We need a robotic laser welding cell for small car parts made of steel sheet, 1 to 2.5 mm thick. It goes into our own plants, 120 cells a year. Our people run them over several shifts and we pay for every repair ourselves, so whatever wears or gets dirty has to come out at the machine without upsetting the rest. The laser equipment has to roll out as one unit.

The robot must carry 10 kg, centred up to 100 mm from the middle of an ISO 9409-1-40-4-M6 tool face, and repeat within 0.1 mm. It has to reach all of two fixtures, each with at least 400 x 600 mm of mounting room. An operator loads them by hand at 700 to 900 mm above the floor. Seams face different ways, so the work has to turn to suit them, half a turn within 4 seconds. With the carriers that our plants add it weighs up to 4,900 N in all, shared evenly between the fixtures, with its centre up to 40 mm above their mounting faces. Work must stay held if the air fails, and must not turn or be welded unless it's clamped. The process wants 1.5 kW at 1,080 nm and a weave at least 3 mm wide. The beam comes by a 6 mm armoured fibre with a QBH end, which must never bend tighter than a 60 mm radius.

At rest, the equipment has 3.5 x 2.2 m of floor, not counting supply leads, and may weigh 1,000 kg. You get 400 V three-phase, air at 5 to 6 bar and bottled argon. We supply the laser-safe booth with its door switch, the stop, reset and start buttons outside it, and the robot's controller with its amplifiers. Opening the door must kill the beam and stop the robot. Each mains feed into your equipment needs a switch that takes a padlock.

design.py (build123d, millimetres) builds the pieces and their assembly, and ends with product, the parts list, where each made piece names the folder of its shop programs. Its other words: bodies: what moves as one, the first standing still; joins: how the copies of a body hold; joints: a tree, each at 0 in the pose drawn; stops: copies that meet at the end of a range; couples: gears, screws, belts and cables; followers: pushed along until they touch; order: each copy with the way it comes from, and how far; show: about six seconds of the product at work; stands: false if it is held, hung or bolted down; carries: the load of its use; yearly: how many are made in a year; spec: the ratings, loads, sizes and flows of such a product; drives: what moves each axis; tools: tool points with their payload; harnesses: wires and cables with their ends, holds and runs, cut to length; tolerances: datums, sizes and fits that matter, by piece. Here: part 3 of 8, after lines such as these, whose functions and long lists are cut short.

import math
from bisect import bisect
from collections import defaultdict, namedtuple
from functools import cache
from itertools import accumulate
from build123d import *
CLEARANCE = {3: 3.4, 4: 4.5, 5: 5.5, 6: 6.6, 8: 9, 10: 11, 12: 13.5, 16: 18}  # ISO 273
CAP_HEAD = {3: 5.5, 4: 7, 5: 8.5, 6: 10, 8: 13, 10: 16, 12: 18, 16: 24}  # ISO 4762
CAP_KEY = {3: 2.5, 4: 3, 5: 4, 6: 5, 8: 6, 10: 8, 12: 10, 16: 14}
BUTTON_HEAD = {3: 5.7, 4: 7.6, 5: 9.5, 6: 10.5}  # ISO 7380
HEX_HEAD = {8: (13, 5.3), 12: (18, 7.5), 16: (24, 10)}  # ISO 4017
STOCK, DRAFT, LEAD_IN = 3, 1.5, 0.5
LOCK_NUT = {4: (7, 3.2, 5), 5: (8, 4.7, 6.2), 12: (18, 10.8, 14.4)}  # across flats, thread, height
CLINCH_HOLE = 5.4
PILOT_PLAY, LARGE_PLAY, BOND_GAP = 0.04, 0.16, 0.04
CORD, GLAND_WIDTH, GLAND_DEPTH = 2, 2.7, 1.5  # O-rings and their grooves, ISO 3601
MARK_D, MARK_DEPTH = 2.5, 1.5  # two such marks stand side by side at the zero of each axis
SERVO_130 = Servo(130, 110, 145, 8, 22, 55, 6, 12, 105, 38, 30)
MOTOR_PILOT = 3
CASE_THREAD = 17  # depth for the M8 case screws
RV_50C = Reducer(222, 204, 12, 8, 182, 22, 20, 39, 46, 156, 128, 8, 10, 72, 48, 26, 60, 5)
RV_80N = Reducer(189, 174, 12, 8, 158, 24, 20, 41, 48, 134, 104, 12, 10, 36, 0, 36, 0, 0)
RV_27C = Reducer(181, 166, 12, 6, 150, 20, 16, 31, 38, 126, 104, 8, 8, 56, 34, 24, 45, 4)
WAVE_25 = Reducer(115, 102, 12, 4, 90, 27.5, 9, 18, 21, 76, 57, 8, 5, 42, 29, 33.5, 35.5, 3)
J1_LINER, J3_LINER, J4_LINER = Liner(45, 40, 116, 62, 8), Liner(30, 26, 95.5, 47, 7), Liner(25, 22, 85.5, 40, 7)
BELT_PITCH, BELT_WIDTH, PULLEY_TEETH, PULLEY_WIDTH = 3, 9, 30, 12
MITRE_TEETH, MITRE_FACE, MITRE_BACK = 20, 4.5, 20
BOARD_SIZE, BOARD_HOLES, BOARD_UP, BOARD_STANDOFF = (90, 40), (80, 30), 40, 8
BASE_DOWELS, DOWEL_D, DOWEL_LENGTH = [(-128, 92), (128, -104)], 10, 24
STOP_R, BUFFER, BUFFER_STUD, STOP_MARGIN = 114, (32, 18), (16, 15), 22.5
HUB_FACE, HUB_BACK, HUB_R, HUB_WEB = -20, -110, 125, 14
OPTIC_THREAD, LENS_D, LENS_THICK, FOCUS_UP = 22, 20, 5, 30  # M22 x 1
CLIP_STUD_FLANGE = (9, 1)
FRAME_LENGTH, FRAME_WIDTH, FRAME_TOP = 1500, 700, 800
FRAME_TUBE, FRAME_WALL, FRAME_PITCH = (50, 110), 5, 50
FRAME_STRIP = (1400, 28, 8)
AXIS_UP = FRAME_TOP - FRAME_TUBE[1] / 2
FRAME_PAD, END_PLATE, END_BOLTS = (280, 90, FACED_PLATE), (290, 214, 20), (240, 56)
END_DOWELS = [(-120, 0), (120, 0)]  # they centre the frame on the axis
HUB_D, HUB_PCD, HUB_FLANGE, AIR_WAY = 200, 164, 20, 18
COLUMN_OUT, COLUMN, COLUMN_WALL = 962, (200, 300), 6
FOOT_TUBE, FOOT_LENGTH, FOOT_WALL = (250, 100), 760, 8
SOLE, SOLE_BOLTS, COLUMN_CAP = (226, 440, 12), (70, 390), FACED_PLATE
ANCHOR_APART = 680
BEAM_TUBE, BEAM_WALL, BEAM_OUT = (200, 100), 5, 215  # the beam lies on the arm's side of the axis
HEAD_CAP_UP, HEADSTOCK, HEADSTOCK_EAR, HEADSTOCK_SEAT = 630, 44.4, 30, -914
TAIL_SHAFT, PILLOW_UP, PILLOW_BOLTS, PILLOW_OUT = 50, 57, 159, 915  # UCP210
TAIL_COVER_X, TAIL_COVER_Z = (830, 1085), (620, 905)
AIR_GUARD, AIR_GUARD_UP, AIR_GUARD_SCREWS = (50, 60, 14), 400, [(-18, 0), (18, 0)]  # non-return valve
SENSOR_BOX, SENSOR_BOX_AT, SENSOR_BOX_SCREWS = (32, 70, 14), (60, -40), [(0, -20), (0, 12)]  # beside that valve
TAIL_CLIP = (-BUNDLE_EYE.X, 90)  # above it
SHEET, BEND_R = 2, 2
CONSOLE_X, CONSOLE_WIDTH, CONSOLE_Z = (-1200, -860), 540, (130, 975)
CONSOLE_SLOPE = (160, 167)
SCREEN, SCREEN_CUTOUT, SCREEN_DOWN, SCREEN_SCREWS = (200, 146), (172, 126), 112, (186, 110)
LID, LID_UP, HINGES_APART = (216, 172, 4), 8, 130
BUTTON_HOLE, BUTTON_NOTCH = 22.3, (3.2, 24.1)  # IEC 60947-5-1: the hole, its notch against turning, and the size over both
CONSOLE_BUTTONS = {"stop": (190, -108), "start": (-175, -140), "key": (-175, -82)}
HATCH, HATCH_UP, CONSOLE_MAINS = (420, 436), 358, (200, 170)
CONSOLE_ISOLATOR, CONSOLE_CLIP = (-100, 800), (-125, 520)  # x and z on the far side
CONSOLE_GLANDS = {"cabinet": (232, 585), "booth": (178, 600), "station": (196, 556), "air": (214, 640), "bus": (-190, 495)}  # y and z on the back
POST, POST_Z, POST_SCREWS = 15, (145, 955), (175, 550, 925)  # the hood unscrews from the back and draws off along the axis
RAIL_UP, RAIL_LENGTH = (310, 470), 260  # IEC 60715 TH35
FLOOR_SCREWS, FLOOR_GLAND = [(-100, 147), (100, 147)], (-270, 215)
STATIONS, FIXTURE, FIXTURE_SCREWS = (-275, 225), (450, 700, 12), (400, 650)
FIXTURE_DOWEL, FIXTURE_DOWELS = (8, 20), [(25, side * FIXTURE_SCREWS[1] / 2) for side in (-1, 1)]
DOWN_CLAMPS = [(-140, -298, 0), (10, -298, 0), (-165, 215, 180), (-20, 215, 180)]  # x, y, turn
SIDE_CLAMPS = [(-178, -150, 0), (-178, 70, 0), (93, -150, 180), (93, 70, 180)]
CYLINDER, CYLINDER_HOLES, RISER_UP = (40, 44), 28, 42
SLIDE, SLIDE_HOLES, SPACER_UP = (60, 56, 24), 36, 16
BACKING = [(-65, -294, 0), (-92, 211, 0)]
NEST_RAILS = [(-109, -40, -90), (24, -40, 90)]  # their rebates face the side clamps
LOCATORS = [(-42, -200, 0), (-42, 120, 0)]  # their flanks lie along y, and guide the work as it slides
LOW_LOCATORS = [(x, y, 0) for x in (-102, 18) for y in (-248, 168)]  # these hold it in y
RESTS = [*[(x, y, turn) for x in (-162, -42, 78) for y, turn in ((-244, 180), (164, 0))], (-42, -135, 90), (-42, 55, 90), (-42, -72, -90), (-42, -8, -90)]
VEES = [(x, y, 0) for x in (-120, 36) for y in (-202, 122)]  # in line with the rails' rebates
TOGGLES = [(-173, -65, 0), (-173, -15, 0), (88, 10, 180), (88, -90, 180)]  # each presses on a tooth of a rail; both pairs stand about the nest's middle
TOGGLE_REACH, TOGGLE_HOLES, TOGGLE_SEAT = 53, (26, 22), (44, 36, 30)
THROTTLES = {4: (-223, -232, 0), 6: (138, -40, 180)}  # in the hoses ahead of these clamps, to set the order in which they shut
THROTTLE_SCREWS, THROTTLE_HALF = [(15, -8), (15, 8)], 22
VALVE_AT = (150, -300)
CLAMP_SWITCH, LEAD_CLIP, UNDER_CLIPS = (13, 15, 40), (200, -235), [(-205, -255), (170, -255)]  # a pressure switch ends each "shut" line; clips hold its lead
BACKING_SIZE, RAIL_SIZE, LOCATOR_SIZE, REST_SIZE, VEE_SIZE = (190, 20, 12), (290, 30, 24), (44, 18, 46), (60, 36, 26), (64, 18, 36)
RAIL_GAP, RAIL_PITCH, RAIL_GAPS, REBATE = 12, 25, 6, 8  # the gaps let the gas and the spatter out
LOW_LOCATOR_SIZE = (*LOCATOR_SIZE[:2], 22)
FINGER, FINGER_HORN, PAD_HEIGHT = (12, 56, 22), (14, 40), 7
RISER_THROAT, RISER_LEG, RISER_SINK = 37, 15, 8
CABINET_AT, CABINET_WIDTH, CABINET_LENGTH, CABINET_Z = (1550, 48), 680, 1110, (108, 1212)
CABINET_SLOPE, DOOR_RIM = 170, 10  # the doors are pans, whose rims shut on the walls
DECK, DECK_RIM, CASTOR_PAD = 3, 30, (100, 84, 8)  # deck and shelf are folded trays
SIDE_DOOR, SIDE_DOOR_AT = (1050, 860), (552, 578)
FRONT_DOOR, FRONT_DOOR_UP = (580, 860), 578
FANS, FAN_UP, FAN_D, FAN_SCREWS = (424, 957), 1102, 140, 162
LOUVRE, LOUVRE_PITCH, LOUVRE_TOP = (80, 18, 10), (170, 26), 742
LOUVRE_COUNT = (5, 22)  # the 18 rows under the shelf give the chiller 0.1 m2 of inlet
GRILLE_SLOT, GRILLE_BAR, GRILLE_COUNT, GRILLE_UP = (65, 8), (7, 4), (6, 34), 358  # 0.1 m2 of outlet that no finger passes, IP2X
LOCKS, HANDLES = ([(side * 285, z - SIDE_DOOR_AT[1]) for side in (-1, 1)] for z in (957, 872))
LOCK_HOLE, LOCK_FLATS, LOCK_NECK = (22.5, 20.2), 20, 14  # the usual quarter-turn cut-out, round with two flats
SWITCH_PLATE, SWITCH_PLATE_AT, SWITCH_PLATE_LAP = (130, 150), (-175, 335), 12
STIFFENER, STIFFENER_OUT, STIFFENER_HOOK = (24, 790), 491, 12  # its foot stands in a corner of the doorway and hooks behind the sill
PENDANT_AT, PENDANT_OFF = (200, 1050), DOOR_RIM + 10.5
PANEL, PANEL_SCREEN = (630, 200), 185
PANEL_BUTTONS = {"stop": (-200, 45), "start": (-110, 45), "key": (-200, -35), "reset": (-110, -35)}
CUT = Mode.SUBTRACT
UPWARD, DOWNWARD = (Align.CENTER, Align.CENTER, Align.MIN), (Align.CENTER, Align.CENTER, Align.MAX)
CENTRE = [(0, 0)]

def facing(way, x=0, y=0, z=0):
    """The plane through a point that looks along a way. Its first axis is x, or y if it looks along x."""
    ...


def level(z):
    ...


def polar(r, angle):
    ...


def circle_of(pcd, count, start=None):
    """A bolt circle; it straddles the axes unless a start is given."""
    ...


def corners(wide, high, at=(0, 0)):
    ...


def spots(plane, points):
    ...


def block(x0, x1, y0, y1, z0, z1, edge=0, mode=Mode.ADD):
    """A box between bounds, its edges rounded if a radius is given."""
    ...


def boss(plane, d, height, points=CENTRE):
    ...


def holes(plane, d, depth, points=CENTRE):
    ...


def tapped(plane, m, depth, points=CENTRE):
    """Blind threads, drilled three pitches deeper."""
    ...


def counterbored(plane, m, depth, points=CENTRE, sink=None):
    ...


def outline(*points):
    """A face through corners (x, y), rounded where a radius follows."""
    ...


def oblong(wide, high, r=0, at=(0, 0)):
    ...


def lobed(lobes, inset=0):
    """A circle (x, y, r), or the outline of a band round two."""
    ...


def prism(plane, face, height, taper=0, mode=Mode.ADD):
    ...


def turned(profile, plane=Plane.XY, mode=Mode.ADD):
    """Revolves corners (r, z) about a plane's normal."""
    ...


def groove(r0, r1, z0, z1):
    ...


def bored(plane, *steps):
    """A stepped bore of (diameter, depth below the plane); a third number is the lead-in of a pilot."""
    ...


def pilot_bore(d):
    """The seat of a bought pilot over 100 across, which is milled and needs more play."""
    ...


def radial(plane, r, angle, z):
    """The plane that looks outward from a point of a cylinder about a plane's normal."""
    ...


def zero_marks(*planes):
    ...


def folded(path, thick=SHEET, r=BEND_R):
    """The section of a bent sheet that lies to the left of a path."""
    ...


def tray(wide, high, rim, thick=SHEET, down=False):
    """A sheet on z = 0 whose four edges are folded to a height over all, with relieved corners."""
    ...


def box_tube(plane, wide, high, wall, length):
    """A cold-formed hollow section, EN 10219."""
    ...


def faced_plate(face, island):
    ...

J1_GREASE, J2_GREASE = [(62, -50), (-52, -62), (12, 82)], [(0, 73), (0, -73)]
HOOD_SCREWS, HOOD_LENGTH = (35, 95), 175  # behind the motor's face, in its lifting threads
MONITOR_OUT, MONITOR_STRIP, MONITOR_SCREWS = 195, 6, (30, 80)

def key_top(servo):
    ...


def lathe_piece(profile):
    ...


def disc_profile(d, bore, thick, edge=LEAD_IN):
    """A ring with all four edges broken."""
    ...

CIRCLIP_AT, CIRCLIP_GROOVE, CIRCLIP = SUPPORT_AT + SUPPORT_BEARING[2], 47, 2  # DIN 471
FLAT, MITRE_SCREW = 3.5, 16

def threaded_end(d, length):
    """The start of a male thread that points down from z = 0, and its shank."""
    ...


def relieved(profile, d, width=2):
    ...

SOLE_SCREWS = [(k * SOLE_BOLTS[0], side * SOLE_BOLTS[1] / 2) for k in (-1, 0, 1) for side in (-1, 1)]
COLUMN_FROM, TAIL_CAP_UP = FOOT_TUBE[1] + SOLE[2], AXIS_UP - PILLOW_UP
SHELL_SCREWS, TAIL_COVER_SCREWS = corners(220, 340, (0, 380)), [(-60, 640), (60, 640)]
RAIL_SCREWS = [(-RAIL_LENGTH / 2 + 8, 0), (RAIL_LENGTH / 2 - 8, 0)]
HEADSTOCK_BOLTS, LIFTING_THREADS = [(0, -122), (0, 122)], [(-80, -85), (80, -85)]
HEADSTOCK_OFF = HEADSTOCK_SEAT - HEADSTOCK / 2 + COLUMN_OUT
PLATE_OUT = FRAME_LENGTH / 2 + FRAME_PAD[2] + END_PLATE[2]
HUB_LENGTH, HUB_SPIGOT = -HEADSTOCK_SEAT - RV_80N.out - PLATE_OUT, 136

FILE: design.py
def make_stand_foot():
    with BuildPart() as foot:
        box_tube(facing("+Y", y=-FOOT_LENGTH / 2), *FOOT_TUBE, FOOT_WALL, FOOT_LENGTH)
        holes(level(FOOT_TUBE[1] / 2), CLEARANCE[12], FOOT_WALL, SOLE_SCREWS)
        holes(facing("-Z", z=-FOOT_TUBE[1] / 2), CLEARANCE[16], FOOT_WALL, corners(150, ANCHOR_APART))
    return foot.part


BEAM_LENGTH = 2 * COLUMN_OUT - FOOT_TUBE[0]


def make_base_beam():
    with BuildPart() as beam:
        box_tube(facing("+X", -BEAM_LENGTH / 2), *BEAM_TUBE, BEAM_WALL, BEAM_LENGTH)
        holes(facing("-Z", z=-BEAM_TUBE[1] / 2), CLEARANCE[6], BEAM_WALL)  # vents it for welding
    return beam.part


def make_stand_sole():
    with BuildPart() as sole:
        prism(Plane.XY, oblong(*SOLE[:2], 6), SOLE[2])
        holes(level(SOLE[2]), CLEARANCE[12], SOLE[2], SOLE_SCREWS)
        holes(level(SOLE[2]), 60, SOLE[2])
    return sole.part


def make_head_column():
    with BuildPart() as column:
        box_tube(Plane.XY, *COLUMN, COLUMN_WALL, HEAD_CAP_UP - COLUMN_CAP - COLUMN_FROM)
        holes(facing("+X", COLUMN[0] / 2, 0, -COLUMN_FROM), 6, COLUMN_WALL, SHELL_SCREWS)
        holes(facing("+X", COLUMN_WALL - COLUMN[0] / 2, 0, -COLUMN_FROM), 5, COLUMN_WALL, FLOOR_SCREWS)
        for z in RAIL_UP:
            holes(facing("-X", -COLUMN[0] / 2, 0, z - COLUMN_FROM), 5, COLUMN_WALL, RAIL_SCREWS)
    return column.part


def make_tail_column():
    with BuildPart() as column:
        box_tube(Plane.XY, *COLUMN, COLUMN_WALL, TAIL_CAP_UP - COLUMN_CAP - COLUMN_FROM)
        holes(facing("-Y", 0, -COLUMN[1] / 2, -COLUMN_FROM), 5, COLUMN[1], TAIL_COVER_SCREWS)
        wall = facing("+X", COLUMN[0] / 2, 0, AIR_GUARD_UP - COLUMN_FROM)
        holes(wall, 5, COLUMN_WALL, AIR_GUARD_SCREWS + [(SENSOR_BOX_AT[0] + x, SENSOR_BOX_AT[1] + y) for x, y in SENSOR_BOX_SCREWS])
        holes(wall, 4, COLUMN_WALL, [TAIL_CLIP])
    return column.part


CAP_OUTLINE, CAP_ISLAND = oblong(COLUMN[0] - 4, COLUMN[1] - 4, 10), 40


def column_cap(island, bolts):
    with BuildPart() as cap:
        faced_plate(CAP_OUTLINE, island)
        holes(level(COLUMN_CAP), 16, COLUMN_CAP, bolts)
    return cap.part


def make_head_cap():
    return column_cap(-CAP_ISLAND, [(HEADSTOCK_OFF, y) for _, y in HEADSTOCK_BOLTS])


def make_tail_cap():
    return column_cap(CAP_ISLAND, [(PILLOW_OUT - COLUMN_OUT, side * PILLOW_BOLTS / 2) for side in (-1, 1)])


def headstock_outline(stock=0):
    foot, half = HEAD_CAP_UP - AXIS_UP - stock, 100
    ear = foot + stock + HEADSTOCK_EAR
    return outline((-144, foot), (144, foot), (144, ear), (half, ear, 8), (half, half, 70), (-half, half, 70), (-half, ear, 8), (-144, ear))


def make_headstock():
    with BuildPart() as stock:
        prism(level(-HEADSTOCK), headstock_outline(), HEADSTOCK)
        bored(Plane.XY, (RV_80N.body, RV_80N.below + 2, LEAD_IN), (60, HEADSTOCK))
        tapped(Plane.XY, RV_80N.screw, CASE_THREAD, circle_of(RV_80N.pcd, RV_80N.count))
        holes(Plane.XY, 12, HEADSTOCK, LIFTING_THREADS)
        back = facing("-Z", z=-HEADSTOCK)
        bored(back, (SERVO_130.pilot, MOTOR_PILOT + 1, LEAD_IN))
        tapped(back, SERVO_130.screw, 11, circle_of(SERVO_130.pcd, 4))
        holes(back, 6, HEADSTOCK - RV_80N.below, J2_GREASE)
        holes(facing("+Y", 0, HEAD_CAP_UP - AXIS_UP + HEADSTOCK_EAR, -HEADSTOCK / 2), CLEARANCE[16], HEADSTOCK_EAR, [(y, 0) for _, y in HEADSTOCK_BOLTS])
    return stock.part


def hub_end(z):
    """The flange and spigot that an end plate sits on."""
    spigot = (HUB_SPIGOT - LARGE_PLAY) / 2
    return [(HUB_D / 2 - 1, z - HUB_FLANGE), (HUB_D / 2, z - HUB_FLANGE + 1), (HUB_D / 2, z - 1), (HUB_D / 2 - 1, z), (spigot, z), (spigot, z + 2.5), (spigot - LEAD_IN, z + 3)]


HUB_SEAT, HUB_MARK = pilot_bore(RV_80N.out_d) / 2, radial(Plane.XY, 73, 90, 12)
DRIVE_HUB_PROFILE = [(HUB_SEAT + LEAD_IN, -4), (72, -4), (73, -3), (73, HUB_LENGTH - HUB_FLANGE), *hub_end(HUB_LENGTH), (62, HUB_LENGTH + 3), (62, HUB_WEB), (30, HUB_WEB),
                     (30, 0), (HUB_SEAT, 0), (HUB_SEAT, LEAD_IN - 4)]
TAIL_FLANGE_PROFILE = [(TAIL_SHAFT / 2 + 1, -HUB_FLANGE), *hub_end(0), (TAIL_SHAFT / 2 + PILOT_PLAY, 3), (TAIL_SHAFT / 2 + PILOT_PLAY, 1 - HUB_FLANGE)]
TAIL_LENGTH = PILLOW_OUT + 35 - PLATE_OUT
TAIL_SHAFT_PROFILE = [(AIR_WAY / 2, 0), (TAIL_SHAFT / 2 - 1, 0), ((TAIL_SHAFT - PILOT_PLAY) / 2, 1),
                      ((TAIL_SHAFT - PILOT_PLAY) / 2, TAIL_LENGTH - 1), (TAIL_SHAFT / 2 - 1, TAIL_LENGTH), (AIR_WAY / 2, TAIL_LENGTH)]


def make_drive_hub():
    with BuildPart() as hub:
        turned(DRIVE_HUB_PROFILE)
        holes(level(HUB_WEB), CLEARANCE[RV_80N.out_screw], HUB_WEB, circle_of(RV_80N.out_pcd, RV_80N.out_count))
        holes(level(HUB_LENGTH), 12, HUB_FLANGE, circle_of(HUB_PCD, 8))
        zero_marks(HUB_MARK)
    return hub.part


def make_tail_flange():
    with BuildPart() as flange:
        turned(TAIL_FLANGE_PROFILE)
        holes(Plane.XY, 12, HUB_FLANGE, circle_of(HUB_PCD, 8))
    return flange.part


def make_tail_shaft():
    return lathe_piece(TAIL_SHAFT_PROFILE)


END_OUTLINE, PAD_OUTLINE = oblong(*END_PLATE[:2], 18), oblong(FRAME_PAD[0], FRAME_PAD[1] - 4, 5)


def make_end_plate():
    with BuildPart() as plate:
        prism(Plane.XY, END_OUTLINE, END_PLATE[2])
        bored(level(END_PLATE[2]), (HUB_SPIGOT, 4, LEAD_IN), (AIR_WAY + 4, END_PLATE[2]))
        counterbored(facing("-Z"), 12, END_PLATE[2], circle_of(HUB_PCD, 8), sink=12.5)
        holes(facing("-Z"), CLEARANCE[12], END_PLATE[2], corners(*END_BOLTS))
        holes(facing("-Z"), DOWEL_D, END_PLATE[2], END_DOWELS)
    return plate.part


def make_frame_pad():
    with BuildPart() as pad:
        prism(Plane.XY, PAD_OUTLINE, FRAME_PAD[2])
        holes(level(FRAME_PAD[2]), DOWEL_D, FRAME_PAD[2], END_DOWELS)
        holes(level(FRAME_PAD[2]), 12, FRAME_PAD[2], corners(*END_BOLTS))
        holes(level(FRAME_PAD[2]), AIR_WAY + 6, FRAME_PAD[2])
    return pad.part


FRAME_HOLES = [((k + 0.5) * FRAME_PITCH, 0) for k in range(-14, 14)]
FRAME_DOWELS = [(x + FIXTURE_DOWELS[0][0], 0) for x in STATIONS]


def frame_member(length, row=()):
    wide, high = FRAME_TUBE
    with BuildPart() as member:
        box_tube(facing("+X", -length / 2), wide, high, FRAME_WALL, length)
        prism(level(-high), outline((-length / 2 - wide / 2, -wide), (length / 2 + wide / 2, -wide), (length / 2 - 1.5 * wide, wide), (1.5 * wide - length / 2, wide)), 2 * high, mode=Mode.INTERSECT)
        if row:
            holes(level(high / 2), CLEARANCE[8], FRAME_WALL, row)
            holes(level(high / 2), FIXTURE_DOWEL[0], FRAME_WALL, FRAME_DOWELS)
        else:
            holes(facing("+Y", y=wide / 2), AIR_WAY, wide)
    return member.part


def make_frame_side():
    return frame_member(FRAME_LENGTH, FRAME_HOLES)


def make_frame_strip():
    long, wide, thick = FRAME_STRIP
    with BuildPart() as strip:  # it carries the threads under a side's row of holes
        prism(level(-thick), oblong(long, wide, 2), thick)
        holes(Plane.XY, 8, thick, FRAME_HOLES)
        holes(Plane.XY, CLEARANCE[10], thick, FRAME_DOWELS)
    return strip.part


def make_frame_end():
    return frame_member(FRAME_WIDTH)


def side_of(path):
    """The panel that closes a bent shell's end."""
    return outline(*path[:2], *[(*p, BEND_R + SHEET) for p in path[2:-1]], path[-1])


TAIL_PATH = [(TAIL_COVER_X[i] - COLUMN_OUT, TAIL_COVER_Z[k] - AXIS_UP) for i, k in ((1, 0), (1, 1), (0, 1), (0, 0))]


def make_tail_cover():
    with BuildPart() as cover:
        prism(Plane.XZ.offset(-COLUMN[1] / 2), folded(TAIL_PATH[1:]), COLUMN[1])
        prism(facing("+X", TAIL_PATH[-1][0]), oblong(TAIL_SHAFT + 10, 260, 25, (0, -100)), SHEET, mode=CUT)
    return cover.part


def make_tail_cover_end():
    with BuildPart() as end:
        block(-COLUMN[1] / 2, COLUMN[1] / 2, TAIL_PATH[0][1], TAIL_PATH[1][1] - SHEET, 0, SHEET)
    return end.part


def make_tail_cover_side():
    with BuildPart() as side:
        prism(Plane.XY, side_of(TAIL_PATH), SHEET)
        holes(level(SHEET), CLEARANCE[5], SHEET, [(x, z - AXIS_UP) for x, z in TAIL_COVER_SCREWS])
    return side.part


# ================================================================ console: from the middle of its back, at the floor
CONSOLE_DEPTH = CONSOLE_X[1] - CONSOLE_X[0]
CONSOLE_PATH = [(0, CONSOLE_Z[0]), (0, CONSOLE_Z[1]), (CONSOLE_SLOPE[0] - CONSOLE_DEPTH, CONSOLE_Z[1]), (-CONSOLE_DEPTH, CONSOLE_Z[1] - CONSOLE_SLOPE[1]), (-CONSOLE_DEPTH, CONSOLE_Z[0])]
DESK = Plane((CONSOLE_PATH[2][0], 0, CONSOLE_Z[1]), (0, -1, 0), (-CONSOLE_SLOPE[1], 0, CONSOLE_SLOPE[0]))
HATCH_FACE = facing("-X", -CONSOLE_DEPTH, 0, HATCH_UP)
HINGES = [(side * HINGES_APART / 2, -20) for side in (-1, 1)]
HINGE_SCREWS = [(-13.5, 0), (13.5, 0)]
HINGE_FIXINGS = [(x + u, y + v) for x, y in HINGES for u, v in HINGE_SCREWS]
HINGE_UP = LID_UP + LID[2] + 2
DOOR_LAP = 22
POST_OUT = CONSOLE_WIDTH / 2 - SHEET - POST / 2
BACK_FIXINGS = [(side * POST_OUT, z) for side in (-1, 1) for z in POST_SCREWS]


def door_screws(size):
    return corners(size[0] - DOOR_LAP, size[1] - DOOR_LAP)


def doorway(plane, size, hole=0):
    """The opening behind a door, and the holes for its nuts or studs."""
    prism(plane.offset(-SHEET), oblong(size[0] - 2 * DOOR_LAP, size[1] - 2 * DOOR_LAP, 10), SHEET, mode=CUT)
    if hole:
        holes(plane, hole, SHEET, door_screws(size))

def door_leaf(size):
    prism(Plane.XY, oblong(*size, 6), SHEET)


def button_holes(plane, points):
    wide, reach = BUTTON_NOTCH[0], BUTTON_NOTCH[1] - BUTTON_HOLE / 2
    holes(plane, BUTTON_HOLE, SHEET, points)
    for x, y in points:
        prism(plane.offset(-SHEET), oblong(wide, reach, 0, (x, y + reach / 2)), SHEET, mode=CUT)


def flatted(d, across):
    """A circle with two flats."""
    x, y = across / 2, math.sqrt(d * d - across * across) / 2
    return Face(Wire([edge for s in (1, -1) for edge in (Edge.make_line((s * x, -s * y), (s * x, s * y)), Edge.make_three_point_arc((s * x, s * y), (0, s * d / 2), (-s * x, s * y)))]))


def lock_holes(points, turn=0):
    for at in points:
        prism(facing("+Z", *at), flatted(*LOCK_HOLE).rotate(Axis.Z, turn), SHEET, mode=CUT)


def screen_opening(plane, at):
    prism(plane.offset(-SHEET), oblong(*SCREEN_CUTOUT, 2, at), SHEET, mode=CUT)
    holes(plane, CLEARANCE[4], SHEET, corners(*SCREEN_SCREWS, at))


def make_console_shell():
    with BuildPart() as shell:
        prism(Plane.XZ.offset(SHEET - CONSOLE_WIDTH / 2), folded(CONSOLE_PATH[1:]), CONSOLE_WIDTH - 2 * SHEET)
        screen_opening(DESK, (0, -SCREEN_DOWN))
        button_holes(DESK, CONSOLE_BUTTONS.values())
        holes(DESK, CLINCH_HOLE, SHEET, HINGE_FIXINGS)
        doorway(HATCH_FACE, HATCH, CLINCH_HOLE)
    return shell.part


def make_console_back():
    with BuildPart() as back:
        half = CONSOLE_WIDTH / 2 - SHEET - 0.5
        block(-half, half, CONSOLE_Z[0], CONSOLE_Z[1] - SHEET - 0.5, 0, SHEET)
        holes(level(SHEET), 152, SHEET, [(0, AXIS_UP)])
        holes(level(SHEET), CLEARANCE[6], SHEET, SHELL_SCREWS)
        holes(level(SHEET), 20.5, SHEET, [CONSOLE_MAINS])
        holes(level(SHEET), 12.5, SHEET, CONSOLE_GLANDS.values())
        holes(level(SHEET), CLEARANCE[5], SHEET, BACK_FIXINGS)
        holes(level(SHEET), MARK_D, SHEET, [(0, AXIS_UP + 82)])
    return back.part


def make_console_post():
    with BuildPart() as post:
        block(-POST / 2, POST / 2, -POST / 2, POST / 2, *POST_Z)
        holes(facing("+X", POST / 2), 5, POST, [(0, z) for z in POST_SCREWS])
    return post.part


def make_console_side():
    with BuildPart() as side:
        prism(Plane.XY, side_of(CONSOLE_PATH), SHEET)
    return side.part


def make_console_far_side():
    with BuildPart() as side:  # it carries the main switch
        add(make_console_side())
        button_holes(level(SHEET), [CONSOLE_ISOLATOR])
    return side.part


def make_console_floor():
    with BuildPart() as floor:
        front, column, half = CONSOLE_X[0] - CONSOLE_X[1] + SHEET + 1, -COLUMN[0] - SHEET, CONSOLE_WIDTH / 2 - SHEET - 1
        prism(Plane.XZ.offset(-130), folded([(front, 0), (column, 0), (column, 28)]), 260)
        wing = [(front, half), (-SHEET - 1, half), (-SHEET - 1, COLUMN[1] / 2 + 1), (column - 6, COLUMN[1] / 2 + 1)]
        prism(Plane.XY, outline(*wing, *[(x, -y) for x, y in wing[::-1]]), SHEET)
        holes(facing("+X", column, 0, -CONSOLE_Z[0]), CLEARANCE[5], SHEET, FLOOR_SCREWS)
        holes(level(SHEET), 12.5, SHEET, [FLOOR_GLAND])
    return floor.part


def make_console_hatch():
    with BuildPart() as hatch:
        door_leaf(HATCH)
        holes(level(SHEET), CLEARANCE[4], SHEET, door_screws(HATCH))
    return hatch.part


def make_screen_lid():
    with BuildPart() as lid:
        prism(Plane.XY, oblong(*LID[:2], 3), LID[2])
    return lid.part


# ================================================================ fixtures
RISER_SCREWS, CYLINDER_SCREWS = [(side * CYLINDER_HOLES / 2, -RISER_THROAT - RISER_LEG / 2) for side in (-1, 1)], corners(CYLINDER_HOLES, CYLINDER_HOLES)
SLIDE_SCREWS = [(side * SLIDE_HOLES / 2, 0) for side in (-1, 1)]
FINGER_SCREWS, BLOCK_GRIP, BAR_GRIP = [(-22, 0), (22, 0)], 8, 6
CLAMP_PAD_PROFILE = [(0, -7), *threaded_end(5, 7), (6.5, 0), (6.5, PAD_HEIGHT - 1), (5.5, PAD_HEIGHT), (0, PAD_HEIGHT)]


def block_screws(size):
    reach = size[0] / 2 - (7 if size[0] < 100 else 50)
    return [(-reach, 0), (reach, 0)]


def standing(x, y, turn):
    return Plane((x, y, 0), (*polar(1, turn), 0), (0, 0, 1))


FIXTURE_BLOCKS = {"Backing bar": (BACKING, BACKING_SIZE), "Nest rail": (NEST_RAILS, RAIL_SIZE), "Locator": (LOCATORS, LOCATOR_SIZE),
                  "Low locator": (LOW_LOCATORS, LOW_LOCATOR_SIZE), "Rest block": (RESTS, REST_SIZE), "Vee block": (VEES, VEE_SIZE)}
TOGGLE_SCREWS = corners(*TOGGLE_HOLES)
VALVE_SCREWS = [(VALVE_AT[0] + x, VALVE_AT[1]) for x in (-20, 20)]


def make_fixture_plate():
    fitted = [(DOWN_CLAMPS, RISER_SCREWS), (SIDE_CLAMPS, SLIDE_SCREWS), (TOGGLES, TOGGLE_SCREWS), (THROTTLES.values(), THROTTLE_SCREWS),
              *[(places, block_screws(size)) for places, size in FIXTURE_BLOCKS.values()]]
    threads = [tuple(standing(*place).from_local_coords(p)) for places, screws in fitted for place in places for p in screws]
    with BuildPart() as plate:
        prism(level(-FIXTURE[2]), oblong(*FIXTURE[:2], 3), FIXTURE[2])
        holes(Plane.XY, CLEARANCE[8], FIXTURE[2], corners(*FIXTURE_SCREWS))
        holes(Plane.XY, 5, FIXTURE[2], threads + VALVE_SCREWS)
        holes(Plane.XY, 4, FIXTURE[2], [LEAD_CLIP, *UNDER_CLIPS])
        holes(Plane.XY, FIXTURE_DOWEL[0], FIXTURE[2], FIXTURE_DOWELS)
    return plate.part


def make_clamp_riser():
    half, back = CYLINDER[0] / 2, -RISER_THROAT - RISER_LEG
    with BuildPart() as riser:
        section = outline((back, 0), (-RISER_THROAT, 0), (-RISER_THROAT, RISER_UP - 8, 5.5), (half, RISER_UP - 8), (half, RISER_UP), (back, RISER_UP))
        prism(facing("+X", -half - 1), section, 2 * half + 2)
        holes(level(RISER_UP), 14, 12)
        holes(level(RISER_UP), 5, 12, CYLINDER_SCREWS)
        counterbored(level(RISER_UP), 5, RISER_UP, RISER_SCREWS, sink=RISER_SINK)
    return riser.part


def make_clamp_pad():
    with BuildPart() as pad:
        add(relieved(CLAMP_PAD_PROFILE, 5, 1.5))
        holes(facing("+X", 10, 0, PAD_HEIGHT / 2), 3.2, 20)  # for a tommy bar
    return pad.part


def make_slide_spacer():
    with BuildPart() as spacer:
        prism(Plane.XY, oblong(*SLIDE[:2], 2), SPACER_UP)
        holes(level(SPACER_UP), CLEARANCE[5], SPACER_UP, SLIDE_SCREWS)
    return spacer.part


def make_clamp_finger():
    (thick, wide, high), (horn, top) = FINGER, FINGER_HORN
    with BuildPart() as finger:  # its horn bears on the work's upright flange
        half = [(wide / 2, -high / 2, 2), (wide / 2, high / 2, 2), (horn / 2, high / 2, 5.5), (horn / 2, top, 3)]
        prism(Plane.XY, outline(*half, *[(-x, y, r) for x, y, r in half[::-1]]), thick)
        for side in (-1, 1):
            prism(level(thick / 2), oblong(26, 2 * high, 0, (side * wide / 2, 0)), thick, mode=CUT)
        holes(level(thick), CLEARANCE[4], thick, FINGER_SCREWS)
    return finger.part


def nest_block(size, rebate, gap, gaps):
    long, wide, high = size
    with BuildPart() as nest:
        prism(Plane.XY, oblong(long, wide, 2), high)
        block(-long, long, -wide, rebate - wide / 2, high - REBATE, high, mode=CUT)
        with Locations((0, 0, high)), GridLocations(RAIL_PITCH, 0, gaps, 1):
            Box(gap, 2 * wide, REBATE + 6, align=DOWNWARD, mode=CUT)
        counterbored(level(high), 5, high, block_screws(size), sink=high - BLOCK_GRIP)
    return nest.part


def make_nest_rail():
    return nest_block(RAIL_SIZE, REBATE, RAIL_GAP, RAIL_GAPS)


def make_rest_block():
    return nest_block(REST_SIZE, 11, 20, 1)


def make_vee_block():
    (long, wide, high), seat = VEE_SIZE, RAIL_SIZE[2] - REBATE
    half = [(long / 2, 0), (long / 2, BLOCK_GRIP), (17, BLOCK_GRIP, 3.5), (17, high), (13, high), (5.5, seat, 3.5)]
    with BuildPart() as vee:
        prism(Plane.XZ.offset(-wide / 2), outline(*half, *[(-x, *rest) for x, *rest in half[::-1]]), wide)
        holes(level(BLOCK_GRIP), CLEARANCE[5], BLOCK_GRIP, block_screws(VEE_SIZE))
    return vee.part


def make_toggle_seat():
    long, wide, high = TOGGLE_SEAT
    with BuildPart() as seat:
        prism(Plane.XY, oblong(long, wide, 2), high)
        holes(level(high), CLEARANCE[5], high, TOGGLE_SCREWS)
    return seat.part


def make_backing_bar():
    long, wide, high = BACKING_SIZE
    with BuildPart() as bar:
        prism(Plane.XY, oblong(long, wide, 2), high)
        counterbored(level(high), 5, high, block_screws(BACKING_SIZE), sink=high - BAR_GRIP)
    return bar.part


def locating_post(size, lead):
    """lead: how far the tip narrows on each side, and over what height."""
    (long, wide, high), (taper, tip) = size, lead
    with BuildPart() as locator:
        prism(Plane.XZ.offset(-wide / 2), outline((-long / 2, 0), (long / 2, 0), (long / 2, BLOCK_GRIP), (7, BLOCK_GRIP, 3.5), (7, high - tip), (7 - taper, high), (taper - 7, high), (-7, high - tip),
                                                  (-7, BLOCK_GRIP, 3.5), (-long / 2, BLOCK_GRIP)), wide)
        holes(level(BLOCK_GRIP), CLEARANCE[5], BLOCK_GRIP, block_screws(size))
    return locator.part


def make_locator():
    return locating_post(LOCATOR_SIZE, (4, 8))


def make_low_locator():
    return locating_post(LOW_LOCATOR_SIZE, (1, 2))


# ================================================================ laser cabinet
CABINET_PATH = [(CABINET_LENGTH, CABINET_Z[1]), (CABINET_SLOPE, CABINET_Z[1]), (0, CABINET_Z[1] - CABINET_SLOPE), (0, CABINET_Z[0])]
CABINET_INSIDE = CABINET_WIDTH - 2 * SHEET
CABINET_DESK = Plane((0, CABINET_SLOPE / 2, CABINET_Z[1] - CABINET_SLOPE / 2), (1, 0, 0), (0, -1, 1))
CABINET_FRONT = facing("-Y", z=FRONT_DOOR_UP)
CASTORS, CASTOR_HOLES = corners(CABINET_WIDTH - 110, CABINET_LENGTH - 110), (80, 60)
UNIT, UNIT_SCREWS, UNIT_NUT_HOLE = (440, 780), (480, 700), 8.7
DECK_TOP, SHELF_TOP, SHELF_WIDTH = CABINET_Z[0] + CASTOR_PAD[2] + DECK, 666, 650
SHELF_CLIPS = {"shelf front": (290, -305), "shelf rear": (290, 245)}
UNIT_HEIGHTS, SHELF_WAYS = {"Chiller": 440, "Laser source": 180}, [(-160, 470), (160, 470)]  # one way for water, one for mains
MAINS_AT, SIGNAL_AT, STOP_AT, CABINET_RAIL = (250, 740), (0, 720), (40, 880), (150, 1010)  # x and z on the back
GAS_VALVE_AT, GAS_PORTS, GAS_VALVE_SCREWS = (-285, 200), [(16, 0), (-16, 0)], [(0, -10), (0, 10)]
BEACON_AT, OUTLET_AT = (270, 470), (-200, 760)
DOOR_BUTTONS, DOOR_LOCK_AT = {"stop": (-20, 24), "isolator": (18, -35)}, (-245, 220)
SWITCH_PLATE_SCREWS = corners(SWITCH_PLATE[0] - 14, SWITCH_PLATE[1] - 14)
HOOK_SCREWS, HANDLE_HOLE = [(-18, 45), (18, 45)], (120, 36)


def make_cabinet_shell():
    with BuildPart() as shell:
        prism(facing("+X", -CABINET_INSIDE / 2), folded(CABINET_PATH), CABINET_INSIDE)
        doorway(CABINET_DESK, PANEL, CLEARANCE[4])
        doorway(CABINET_FRONT, FRONT_DOOR)
        button_holes(level(CABINET_Z[1]), [BEACON_AT])
    return shell.part


def make_cabinet_far_side():
    with BuildPart() as side:
        prism(Plane.XY, outline(CABINET_PATH[0], *[(*p, BEND_R + SHEET) for p in CABINET_PATH[1:3]], CABINET_PATH[3], (CABINET_LENGTH, CABINET_Z[0])), SHEET)
        doorway(facing("+Z", *SIDE_DOOR_AT, SHEET), SIDE_DOOR)
    return side.part


def make_cabinet_side():
    with BuildPart() as side:
        add(make_cabinet_far_side())
        for y in FANS:
            holes(facing("+Z", y, FAN_UP, SHEET), FAN_D, SHEET)
            holes(facing("+Z", y, FAN_UP, SHEET), CLEARANCE[4], SHEET, circle_of(FAN_SCREWS, 4))
        holes(facing("+Z", *PENDANT_AT, SHEET), CLINCH_HOLE, SHEET, HOOK_SCREWS)
    return side.part


def make_cabinet_back():
    with BuildPart() as back:
        block(-CABINET_INSIDE / 2, CABINET_INSIDE / 2, CABINET_Z[0], CABINET_Z[1] - SHEET, 0, SHEET)
        for at, d, pattern in ((OUTLET_AT, 40.5, CENTRE), (MAINS_AT, 20.5, CENTRE), (SIGNAL_AT, 12.5, CENTRE), (STOP_AT, 12.5, CENTRE), (CABINET_RAIL, CLEARANCE[5], RAIL_SCREWS),
                               (GAS_VALVE_AT, 13, GAS_PORTS), (GAS_VALVE_AT, CLEARANCE[4], GAS_VALVE_SCREWS)):
            holes(facing("+Z", *at, SHEET), d, SHEET, pattern)
        with BuildSketch():  # the chiller blows out here
            with Locations((0, GRILLE_UP)), GridLocations(GRILLE_SLOT[0] + GRILLE_BAR[0], GRILLE_SLOT[1] + GRILLE_BAR[1], *GRILLE_COUNT):
                SlotOverall(*GRILLE_SLOT)
        extrude(amount=SHEET, mode=CUT)
    return back.part


def unit_tray(wide, down):
    tray(wide, CABINET_LENGTH - 2 * SHEET, DECK_RIM, DECK, down)
    holes(level(DECK), UNIT_NUT_HOLE, DECK, corners(*UNIT_SCREWS))


def make_cabinet_deck():
    with BuildPart() as deck:
        unit_tray(CABINET_INSIDE, False)
    return deck.part


def make_castor_pad():
    long, wide, thick = CASTOR_PAD
    with BuildPart() as pad:
        prism(Plane.XY, oblong(long, wide, 6), thick)
        holes(level(thick), 8, thick, corners(*CASTOR_HOLES))
    return pad.part


def make_cabinet_shelf():
    with BuildPart() as shelf:
        unit_tray(SHELF_WIDTH, True)
        for at in SHELF_WAYS:
            prism(Plane.XY, oblong(150, 70, 20, at), DECK, mode=CUT)
        holes(level(DECK), 4, DECK, SHELF_CLIPS.values())
    return shelf.part


def make_cabinet_baffle():
    high = SHELF_TOP - DECK - DECK_TOP
    with BuildPart() as baffle:  # it keeps the chiller's warm air from its inlet
        block(1 - CABINET_INSIDE / 2, CABINET_INSIDE / 2 - 1, 0, high, 0, SHEET)
        for at in corners(CABINET_INSIDE, high, (0, high / 2)):  # for the trays' rims
            prism(Plane.XY, oblong(40, 2 * DECK_RIM, 2, at), SHEET, mode=CUT)
        prism(Plane.XY, oblong(UNIT[0] - 10, UNIT_HEIGHTS["Chiller"] - 30, 10, (0, UNIT_HEIGHTS["Chiller"] / 2 + 10)), SHEET, mode=CUT)
    return baffle.part


LOUVRES = [((i - (LOUVRE_COUNT[0] - 1) / 2) * LOUVRE_PITCH[0], LOUVRE_TOP - SIDE_DOOR_AT[1] - k * LOUVRE_PITCH[1]) for i in range(LOUVRE_COUNT[0]) for k in range(LOUVRE_COUNT[1])]


def louvre_hood():
    """The room under a louvre, which opens downward."""
    long, wide, high = LOUVRE
    with BuildPart(mode=Mode.PRIVATE) as hood:
        prism(facing("+X", -long / 2), outline((-wide / 2, 0), (wide / 2, 0), (-wide / 2, high)), long)
        prism(Plane.XZ.offset(-wide / 2), outline((-long / 2, 0), (long / 2, 0), (long / 2 - high, high), (high - long / 2, high)), wide, mode=Mode.INTERSECT)
    return hood.part


def door_pan(size):
    with BuildPart(mode=Mode.PRIVATE) as pan:
        tray(*size, DOOR_RIM + SHEET, down=True)
    return pan.part


def make_side_door():
    hood = louvre_hood()
    with BuildPart() as door:
        add(door_pan(SIDE_DOOR))
        lock_holes(LOCKS)
        for at in HANDLES:
            prism(Plane.XY, oblong(*HANDLE_HOLE, 2, at), SHEET, mode=CUT)
        for z, mode in ((SHEET, Mode.ADD), (0, CUT)):
            with Locations(*spots(level(z), LOUVRES)):
                add(hood, mode=mode)
    return door.part


def make_door_stiffener():
    (leg, length), sill = STIFFENER, DOOR_RIM + SHEET + 1
    with BuildPart() as angle:
        prism(Plane.XY, folded([(0, leg), (0, 0), (leg, 0)], r=1), length)
        prism(facing("+X"), outline((sill, 0), (sill, -5), (sill + 4, -STIFFENER_HOOK), (leg, -STIFFENER_HOOK), (leg, 0)), SHEET)
    return angle.part


def make_front_door():
    with BuildPart() as door:
        add(door_pan(FRONT_DOOR))
        lock_holes([DOOR_LOCK_AT], 90)
        prism(Plane.XY, oblong(*[size - 2 * SWITCH_PLATE_LAP for size in SWITCH_PLATE], 14, SWITCH_PLATE_AT), SHEET, mode=CUT)
        holes(facing("+Z", *SWITCH_PLATE_AT, SHEET), CLINCH_HOLE, SHEET, SWITCH_PLATE_SCREWS)
    return door.part


def make_switch_plate():
    with BuildPart() as plate:
        prism(Plane.XY, oblong(*SWITCH_PLATE, 3), SHEET)
        button_holes(level(SHEET), DOOR_BUTTONS.values())
        holes(level(SHEET), CLEARANCE[4], SHEET, SWITCH_PLATE_SCREWS)
    return plate.part


def make_cabinet_panel():
    with BuildPart() as panel:
        door_leaf(PANEL)
        screen_opening(level(SHEET), (PANEL_SCREEN, 0))
        button_holes(level(SHEET), PANEL_BUTTONS.values())
    return panel.part


def make_pendant_hook():
    with BuildPart() as hook:
        prism(facing("+X", -30), folded([(14, PENDANT_OFF + 35.5), (-SHEET, PENDANT_OFF + 35.5), (-SHEET, 0), (55, 0)]), 60)
        holes(level(SHEET), CLEARANCE[4], SHEET, HOOK_SCREWS)
    return hook.part


# ================================================================ bought parts
def shank(m, length):
    return [(0, -length), (0.38 * m, -length), (m / 2, 0.12 * m - length), (m / 2, 0)]


def hexagon(across):
    return outline(*circle_of(across / math.cos(math.radians(30)), 6, 0))


def make_cap_screw(m, length):
    with BuildPart() as screw:
        turned([*shank(m, length), (CAP_HEAD[m] / 2, 0), (CAP_HEAD[m] / 2, 0.9 * m), (CAP_HEAD[m] / 2 - 0.1 * m, m), (0, m)])
        prism(level(0.45 * m), hexagon(CAP_KEY[m]), m, mode=CUT)
    return screw.part


def make_button_screw(m, length):
    with BuildPart() as screw:
        turned([*shank(m, length), (BUTTON_HEAD[m] / 2, 0), (BUTTON_HEAD[m] / 2, 0.15 * m), (0.45 * m, 0.55 * m), (0, 0.55 * m)])
        prism(level(0.2 * m), hexagon(0.62 * m), m, mode=CUT)
    return screw.part


def make_hex_bolt(m, length):
    with BuildPart() as bolt:
        turned([*shank(m, length), (0, 0)])
        prism(Plane.XY, hexagon(HEX_HEAD[m][0]), HEX_HEAD[m][1])
    return bolt.part


def make_set_screw(m, length):
    with BuildPart() as screw:
        turned([*shank(m, length), (0, 0)])
        prism(level(-1.5), hexagon(m / 2), 2, mode=CUT)
    return screw.part


def make_ring(bore, d, high):
    return lathe_piece([(bore / 2, 0), (d / 2, 0), (d / 2, high), (bore / 2, high)])


def make_dowel(d, length):
    return lathe_piece([(0, 0), (0.4 * d, 0), (d / 2, 0.1 * d), (d / 2, length - 0.1 * d), (0.4 * d, length), (0, length)])


def make_shoulder_screw(d, length, m):
    with BuildPart() as screw:  # ISO 7379
        turned([*shank(m, 16), (d / 2 - 0.02, 0), (d / 2 - 0.02, length), (9, length), (9, length + 9), (0, length + 9)])
        prism(level(length + 4), hexagon(6), 5, mode=CUT)
    return screw.part


def make_inner_ring(bore, d, high):
    return make_ring(bore, bore + 0.32 * (d - bore), high)


def make_outer_ring(bore, d, high):
    return make_ring(bore + 0.32 * (d - bore) + 0.1, d, high)


def make_lip_seal(liner):
    """At its free size (DIN 3760): the lip is under the tube's size, the rim over the seat's."""
    r, out, wide = liner.d / 2 - 0.3, liner.seal / 2 + 0.1, liner.seal_width
    return lathe_piece([(r + 1.5, 0), (out, 0), (out, wide), (out - 1.5, wide), (out - 1.5, 1.5), (r + 3, 1.5), (r + 1.5, wide - 1), (r, wide - 2), (r, wide - 3)])


def make_o_ring(bore):
    with BuildPart() as ring:
        Torus((bore + CORD) / 2, CORD / 2)
    return ring.part


def make_lock_nut(m):
    across, threaded, high = LOCK_NUT[m]
    with BuildPart() as nut:
        prism(Plane.XY, hexagon(across), threaded)
        boss(Plane.XY, 0.9 * across, high)
        holes(level(high), m, high)
    return nut.part


def make_clip_stud():
    d, thick = CLIP_STUD_FLANGE
    return lathe_piece([(0, -thick), (d / 2, -thick), (d / 2, 0), (2, 0), (2, 10), (0, 10)])


def make_clinch_nut():
    return lathe_piece([(2, -0.9), (CLINCH_HOLE / 2, -0.9), (CLINCH_HOLE / 2, 0), (3.95, 0), (3.95, 2), (2, 2)])


def make_unit_nut():
    return lathe_piece([(3, -0.9), (UNIT_NUT_HOLE / 2, -0.9), (UNIT_NUT_HOLE / 2, 0), (5.5, 0), (5.5, 4), (3, 4)])


def make_circlip():
    with BuildPart() as clip:
        add(make_ring(CIRCLIP_GROOVE, 54, CIRCLIP))
        block(0, 40, -2, 2, 0, CIRCLIP, mode=CUT)
    return clip.part


# ---------------------------------------------------------------- servomotors: the flange's face on z = 0, the shaft up
def servo_section(servo, inset=0):
    half = servo.side / 2 - inset
    cut = (servo.pcd - CAP_HEAD[servo.screw] - 1) / 2 * math.sqrt(2) - half - inset
    return outline((half, -cut), (half, cut), (cut, half), (-cut, half), (-half, cut), (-half, -cut), (-cut, -half), (cut, -half))


def servo_socket(servo):
    """The middle of the face that carries the socket for power and brake, on the +x side."""
    return Vector(servo.side / 2 + (10 if servo.side > 80 else 2), 0, -servo.flange - servo.stator - servo.brake / 2)


def encoder_socket(servo):
    """The mouth of the encoder's own socket: on its cap, or on small motors beside the other."""
    if servo.side > 80:
        return Vector(servo.side / 2, 0, -servo.flange - servo.stator - servo.brake - servo.encoder / 2)
    return servo_socket(servo) - Vector(0, 0, 7)


def make_motor_stator(servo):
    with BuildPart() as case:
        prism(level(-servo.flange), oblong(servo.side, servo.side, servo.side / 12), servo.flange)
        prism(level(-servo.flange - servo.stator), servo_section(servo), servo.stator)
        turned(disc_profile(servo.pilot - PILOT_PLAY, servo.shaft - 2, 2 * MOTOR_PILOT), level(-MOTOR_PILOT))
        holes(Plane.XY, CLEARANCE[servo.screw], servo.flange, circle_of(servo.pcd, 4))
        bored(level(MOTOR_PILOT), (servo.shaft + 0.1, MOTOR_PILOT + servo.flange + 4), (servo.side / 2 + 1, MOTOR_PILOT + servo.flange + servo.stator))
        if servo is SERVO_130:
            holes(facing("-X", -servo.side / 2), 6, 10, [(0, z) for z in HOOD_SCREWS])
    return case.part


def make_motor_rotor(servo):
    front, back, r = -servo.flange - 4.2, 0.2 - servo.flange - servo.stator, servo.shaft / 2
    with BuildPart() as rotor:
        turned([(0, back - servo.brake), (r, back - servo.brake), (r, back), (servo.side / 4, back), (servo.side / 4, front), (r, front), (r, servo.reach - 0.4),
                (r - 0.4, servo.reach), (0, servo.reach)])
        if servo.key:
            block(0, key_top(servo), 0.02 - servo.key / 2, servo.key / 2 - 0.02, MOTOR_PILOT + 1, servo.reach - 2)
        else:
            block(FLAT, r, -r, r, 10, servo.reach, mode=CUT)
    return rotor.part


def make_motor_brake(servo):
    top, mouth = -servo.flange - servo.stator, servo_socket(servo)
    with BuildPart() as brake:
        prism(level(top - servo.brake), servo_section(servo, 0.5), servo.brake)
        wide = min(servo.side / 2 - 9, 15)
        block(0, mouth.X, -wide, wide, mouth.Z - servo.brake * 0.4, mouth.Z + servo.brake * 0.4)
        holes(level(top), servo.shaft + 0.1, servo.brake)
    return brake.part


def make_motor_encoder(servo):
    top, mouth = -servo.flange - servo.stator - servo.brake, encoder_socket(servo)
    with BuildPart() as cap:
        turned([(0, top - servo.encoder), (0.38 * servo.side, top - servo.encoder, 3), (0.42 * servo.side, top), (0, top)])
        if mouth.Z < top:
            boss(facing("+X", z=mouth.Z), 18, mouth.X)
    return cap.part


# ---------------------------------------------------------------- reducers: the flange's seat on z = 0, the output up
PILOT_RING = 6
FACE_RINGS = {unit: liner.seal + 4 for unit, liner in ((RV_50C, J1_LINER), (RV_27C, J3_LINER), (WAVE_25, J4_LINER))}


def make_reducer_case(unit):
    flat = unit.in_d < 10
    back, floor = 40 if flat else unit.body, 4 if flat else 8 - unit.below
    with BuildPart() as case:
        turned([(unit.in_d / 2 + 0.05, -unit.below), ((back - PILOT_PLAY) / 2, -unit.below), ((back - PILOT_PLAY) / 2, 0), (unit.od / 2, 0), (unit.od / 2, unit.flange),
                ((unit.body - PILOT_PLAY) / 2, unit.flange), ((unit.body - PILOT_PLAY) / 2, unit.case_top), (unit.out_d / 2 + 0.03, unit.case_top),
                (unit.out_d / 2 + 0.03, unit.case_top - 4), (unit.out_d / 2 + 1.5, unit.case_top - 4), (unit.out_d / 2 + 1.5, floor), (unit.in_d / 2 + 0.05, floor)])
        holes(level(unit.flange), CLEARANCE[unit.screw], unit.flange, circle_of(unit.pcd, unit.count))
        if not flat:
            groove(back / 2 - GLAND_DEPTH, back / 2, -PILOT_RING - GLAND_WIDTH / 2, GLAND_WIDTH / 2 - PILOT_RING)
    return case.part


def make_reducer_output(unit):
    floor, r, hole = (4 if unit.in_d < 10 else 8 - unit.below) + 0.1, (unit.out_d - PILOT_PLAY) / 2, unit.in_d / 2 + 0.05
    inside = [(unit.bore / 2, unit.out), (unit.bore / 2, unit.out - 3), (hole, unit.out - 3), (hole, floor + 4), (hole + 3, floor + 4), (hole + 3, floor)]
    with BuildPart() as output:
        turned([(r + 1.45, floor), (r + 1.45, unit.case_top - 4.1), (r, unit.case_top - 4.1), (r, unit.out), *inside])
        holes(level(unit.out), unit.out_screw, 2 * unit.out_screw, circle_of(unit.out_pcd, unit.out_count))
        if unit in FACE_RINGS:
            middle = (FACE_RINGS[unit] + CORD) / 2
            groove(middle - GLAND_WIDTH / 2, middle + GLAND_WIDTH / 2, unit.out - GLAND_DEPTH, unit.out)
    return output.part


def make_reducer_input(unit):
    floor, r = (4 if unit.in_d < 10 else 8 - unit.below) + 0.1, unit.in_d / 2
    with BuildPart() as shaft:
        turned([(unit.bore / 2, -unit.in_end), (r, -unit.in_end), (r, floor), (r + 2.9, floor), (r + 2.9, floor + 3.9), (r, floor + 3.9), (r, unit.out - 3.5), (unit.bore / 2, unit.out - 3.5)])
        end = facing("-Z", z=-unit.in_end)
        if unit.in_pcd:
            holes(end, unit.in_screw, 2.5 * unit.in_screw, circle_of(unit.in_pcd, 6))
        elif unit is RV_80N:
            holes(end, SERVO_130.shaft, 50)
            block(0, key_top(SERVO_130) + 0.2, -SERVO_130.key / 2, SERVO_130.key / 2, -unit.in_end, 50 - unit.in_end, mode=CUT)
        else:
            block(FLAT, r, -r, r, -unit.in_end, 12 - unit.in_end, mode=CUT)
    return shaft.part


PULLEY_R = PULLEY_TEETH * BELT_PITCH / (2 * math.pi)


def make_pulley(flange):
    """Only the motor's pulley has flanges: the belt is laid round it, and then slides onto the plain one."""
    tip, step = PULLEY_R - 0.4, 360 / PULLEY_TEETH
    teeth = outline(*[polar(r, step * (k + f)) for k in range(PULLEY_TEETH) for r, f in ((tip, -0.36), (tip - 1.3, -0.22), (tip - 1.3, 0.22), (tip, 0.36))])
    with BuildPart() as pulley:
        prism(level(flange - PULLEY_WIDTH / 2), teeth, PULLEY_WIDTH - 2 * flange)
        if flange:
            for z in (-PULLEY_WIDTH / 2, PULLEY_WIDTH / 2 - flange):
                boss(level(z), 32, flange)
        holes(level(PULLEY_WIDTH), 8, 2 * PULLEY_WIDTH)
        holes(facing("+X", 20), 4, 20)
    return pulley.part


def make_belt(span):
    half = span + math.pi * PULLEY_R

    def along(s, out):
        if s >= half:
            x, y = along(s - half, out)
            return span - x, -y
        x, y = polar(PULLEY_R + out, 90 - math.degrees(max(s - span, 0) / PULLEY_R))
        return min(s, span) + x, y

    teeth = [along((k + 0.5) * BELT_PITCH + s, out) for k in range(round(2 * half / BELT_PITCH)) for s, out in ((-0.95, -0.38), (-0.5, -1.5), (0.5, -1.5), (0.95, -0.38))]
    with BuildPart() as belt:
        back = lobed([(0, 0, PULLEY_R + 0.8), (span, 0, PULLEY_R + 0.8)]).outer_wire()
        prism(level(-BELT_WIDTH / 2), Face(back, [Wire.make_polygon(teeth)]), BELT_WIDTH)
    return belt.part


def make_mitre_gear():
    """Module 1; the cones' apex is the origin, the hub points up."""
    r, step = MITRE_TEETH / 2, 360 / MITRE_TEETH
    flank = ((-1.25, 0.31), (-0.5, 0.285), (0, 0.24), (0.9, 0.115))
    crown = [polar(r * math.tan(math.pi / 4 + math.atan(h / (r * math.sqrt(2)))), step * (k + side * f)) for k in range(MITRE_TEETH) for side in (-1, 1) for h, f in flank[::-side]]
    toe = r - MITRE_FACE / math.sqrt(2)
    with BuildPart() as gear:
        loft([level(z) * outline(*[(x * z / r, y * z / r) for x, y in crown]) for z in (toe - 1, r + 1.5)], ruled=True)
        turned([(0, toe + 0.7), (toe - 0.7, toe + 0.7), (toe + 1, toe - 1), (r + 1.5, r - 1.5), (r - 1.5, r + 1.5), (0, r + 1.5)], mode=Mode.INTERSECT)
        boss(level(r + 1), 16, MITRE_BACK - r - 1)
        holes(level(MITRE_BACK), 8, MITRE_BACK)
        holes(facing("+X", 10, 0, MITRE_SCREW), 4, 10)
    return gear.part


def make_buffer():
    return lathe_piece([*shank(*BUFFER_STUD), (BUFFER[0] / 2, 0), (BUFFER[0] / 2, BUFFER[1], 2), (0, BUFFER[1])])


def make_grease_plug():
    with BuildPart() as plug:
        turned([*shank(6, 7), (5.5, 0), (5.5, 3), (0, 3)])
        prism(Plane.XY, hexagon(3), 3, mode=CUT)
    return plug.part


def make_standoff():
    with BuildPart() as post:
        turned([*shank(3, 3), (0, 0)])
        prism(Plane.XY, hexagon(5.5), BOARD_STANDOFF)
        holes(level(BOARD_STANDOFF), 3, 6)
    return post.part


SOCKET_BACK, SOCKET_MOUTH, PLUG_LENGTH = 14, 16, 62


def make_panel_socket(shell):
    with BuildPart() as socket:
        prism(Plane.XY, oblong(shell + 12, shell + 12, 5), 3)
        boss(level(-SOCKET_BACK), shell, SOCKET_BACK + SOCKET_MOUTH)
        holes(level(3), CLEARANCE[4], 3, corners(shell, shell))
    return socket.part


def make_cable_plug(shell):
    r = shell / 2
    return lathe_piece([(r, 6), (r + 3, 6), (r + 3, 28), (r - 1, 30), (r - 1, 46), (r - 7, 52), (r - 7, PLUG_LENGTH), (0, PLUG_LENGTH), (0, SOCKET_MOUTH), (r, SOCKET_MOUTH)])


def make_p_clip(d, eye, m, wide, thick):
    with BuildPart() as clip:
        block(eye.X, wide / 2, -wide / 2, wide / 2, 0, thick)
        boss(facing("+Y", eye.X, -wide / 2, eye.Z), d + 2.5 * thick, wide)
        holes(facing("+Y", eye.X, wide / 2, eye.Z), d, wide)
        holes(level(thick), CLEARANCE[m], thick)
    return clip.part


MONITOR = (180, 135, 26)


def make_monitor():
    wide, high, thick = MONITOR
    with BuildPart() as case:
        block(-10, wide - 10, -12, high - 12, 0, thick, 3)
        block(0, wide - 20, -2, high - 22, thick - 2, thick, mode=CUT)
        holes(facing("-Z"), 6, 10, [(0, -y) for y in MONITOR_SCREWS])
    return case.part

def make_slab(x0, x1, y0, y1, z0, z1):
    with BuildPart() as slab:
        block(x0, x1, y0, y1, z0, z1)
    return slab.part


# ---------------------------------------------------------------- optics
def make_lens():
    with BuildPart() as lens:
        with BuildSketch(Plane.XZ):
            with BuildLine():
                Polyline((0, LENS_THICK + 0.4), (0, 0), (LENS_D / 2, 0), (LENS_D / 2, LENS_THICK), (8, LENS_THICK))
                TangentArc((0, LENS_THICK + 0.4), (8, LENS_THICK), tangent=(1, 0))
            make_face()
        revolve()
    return lens.part
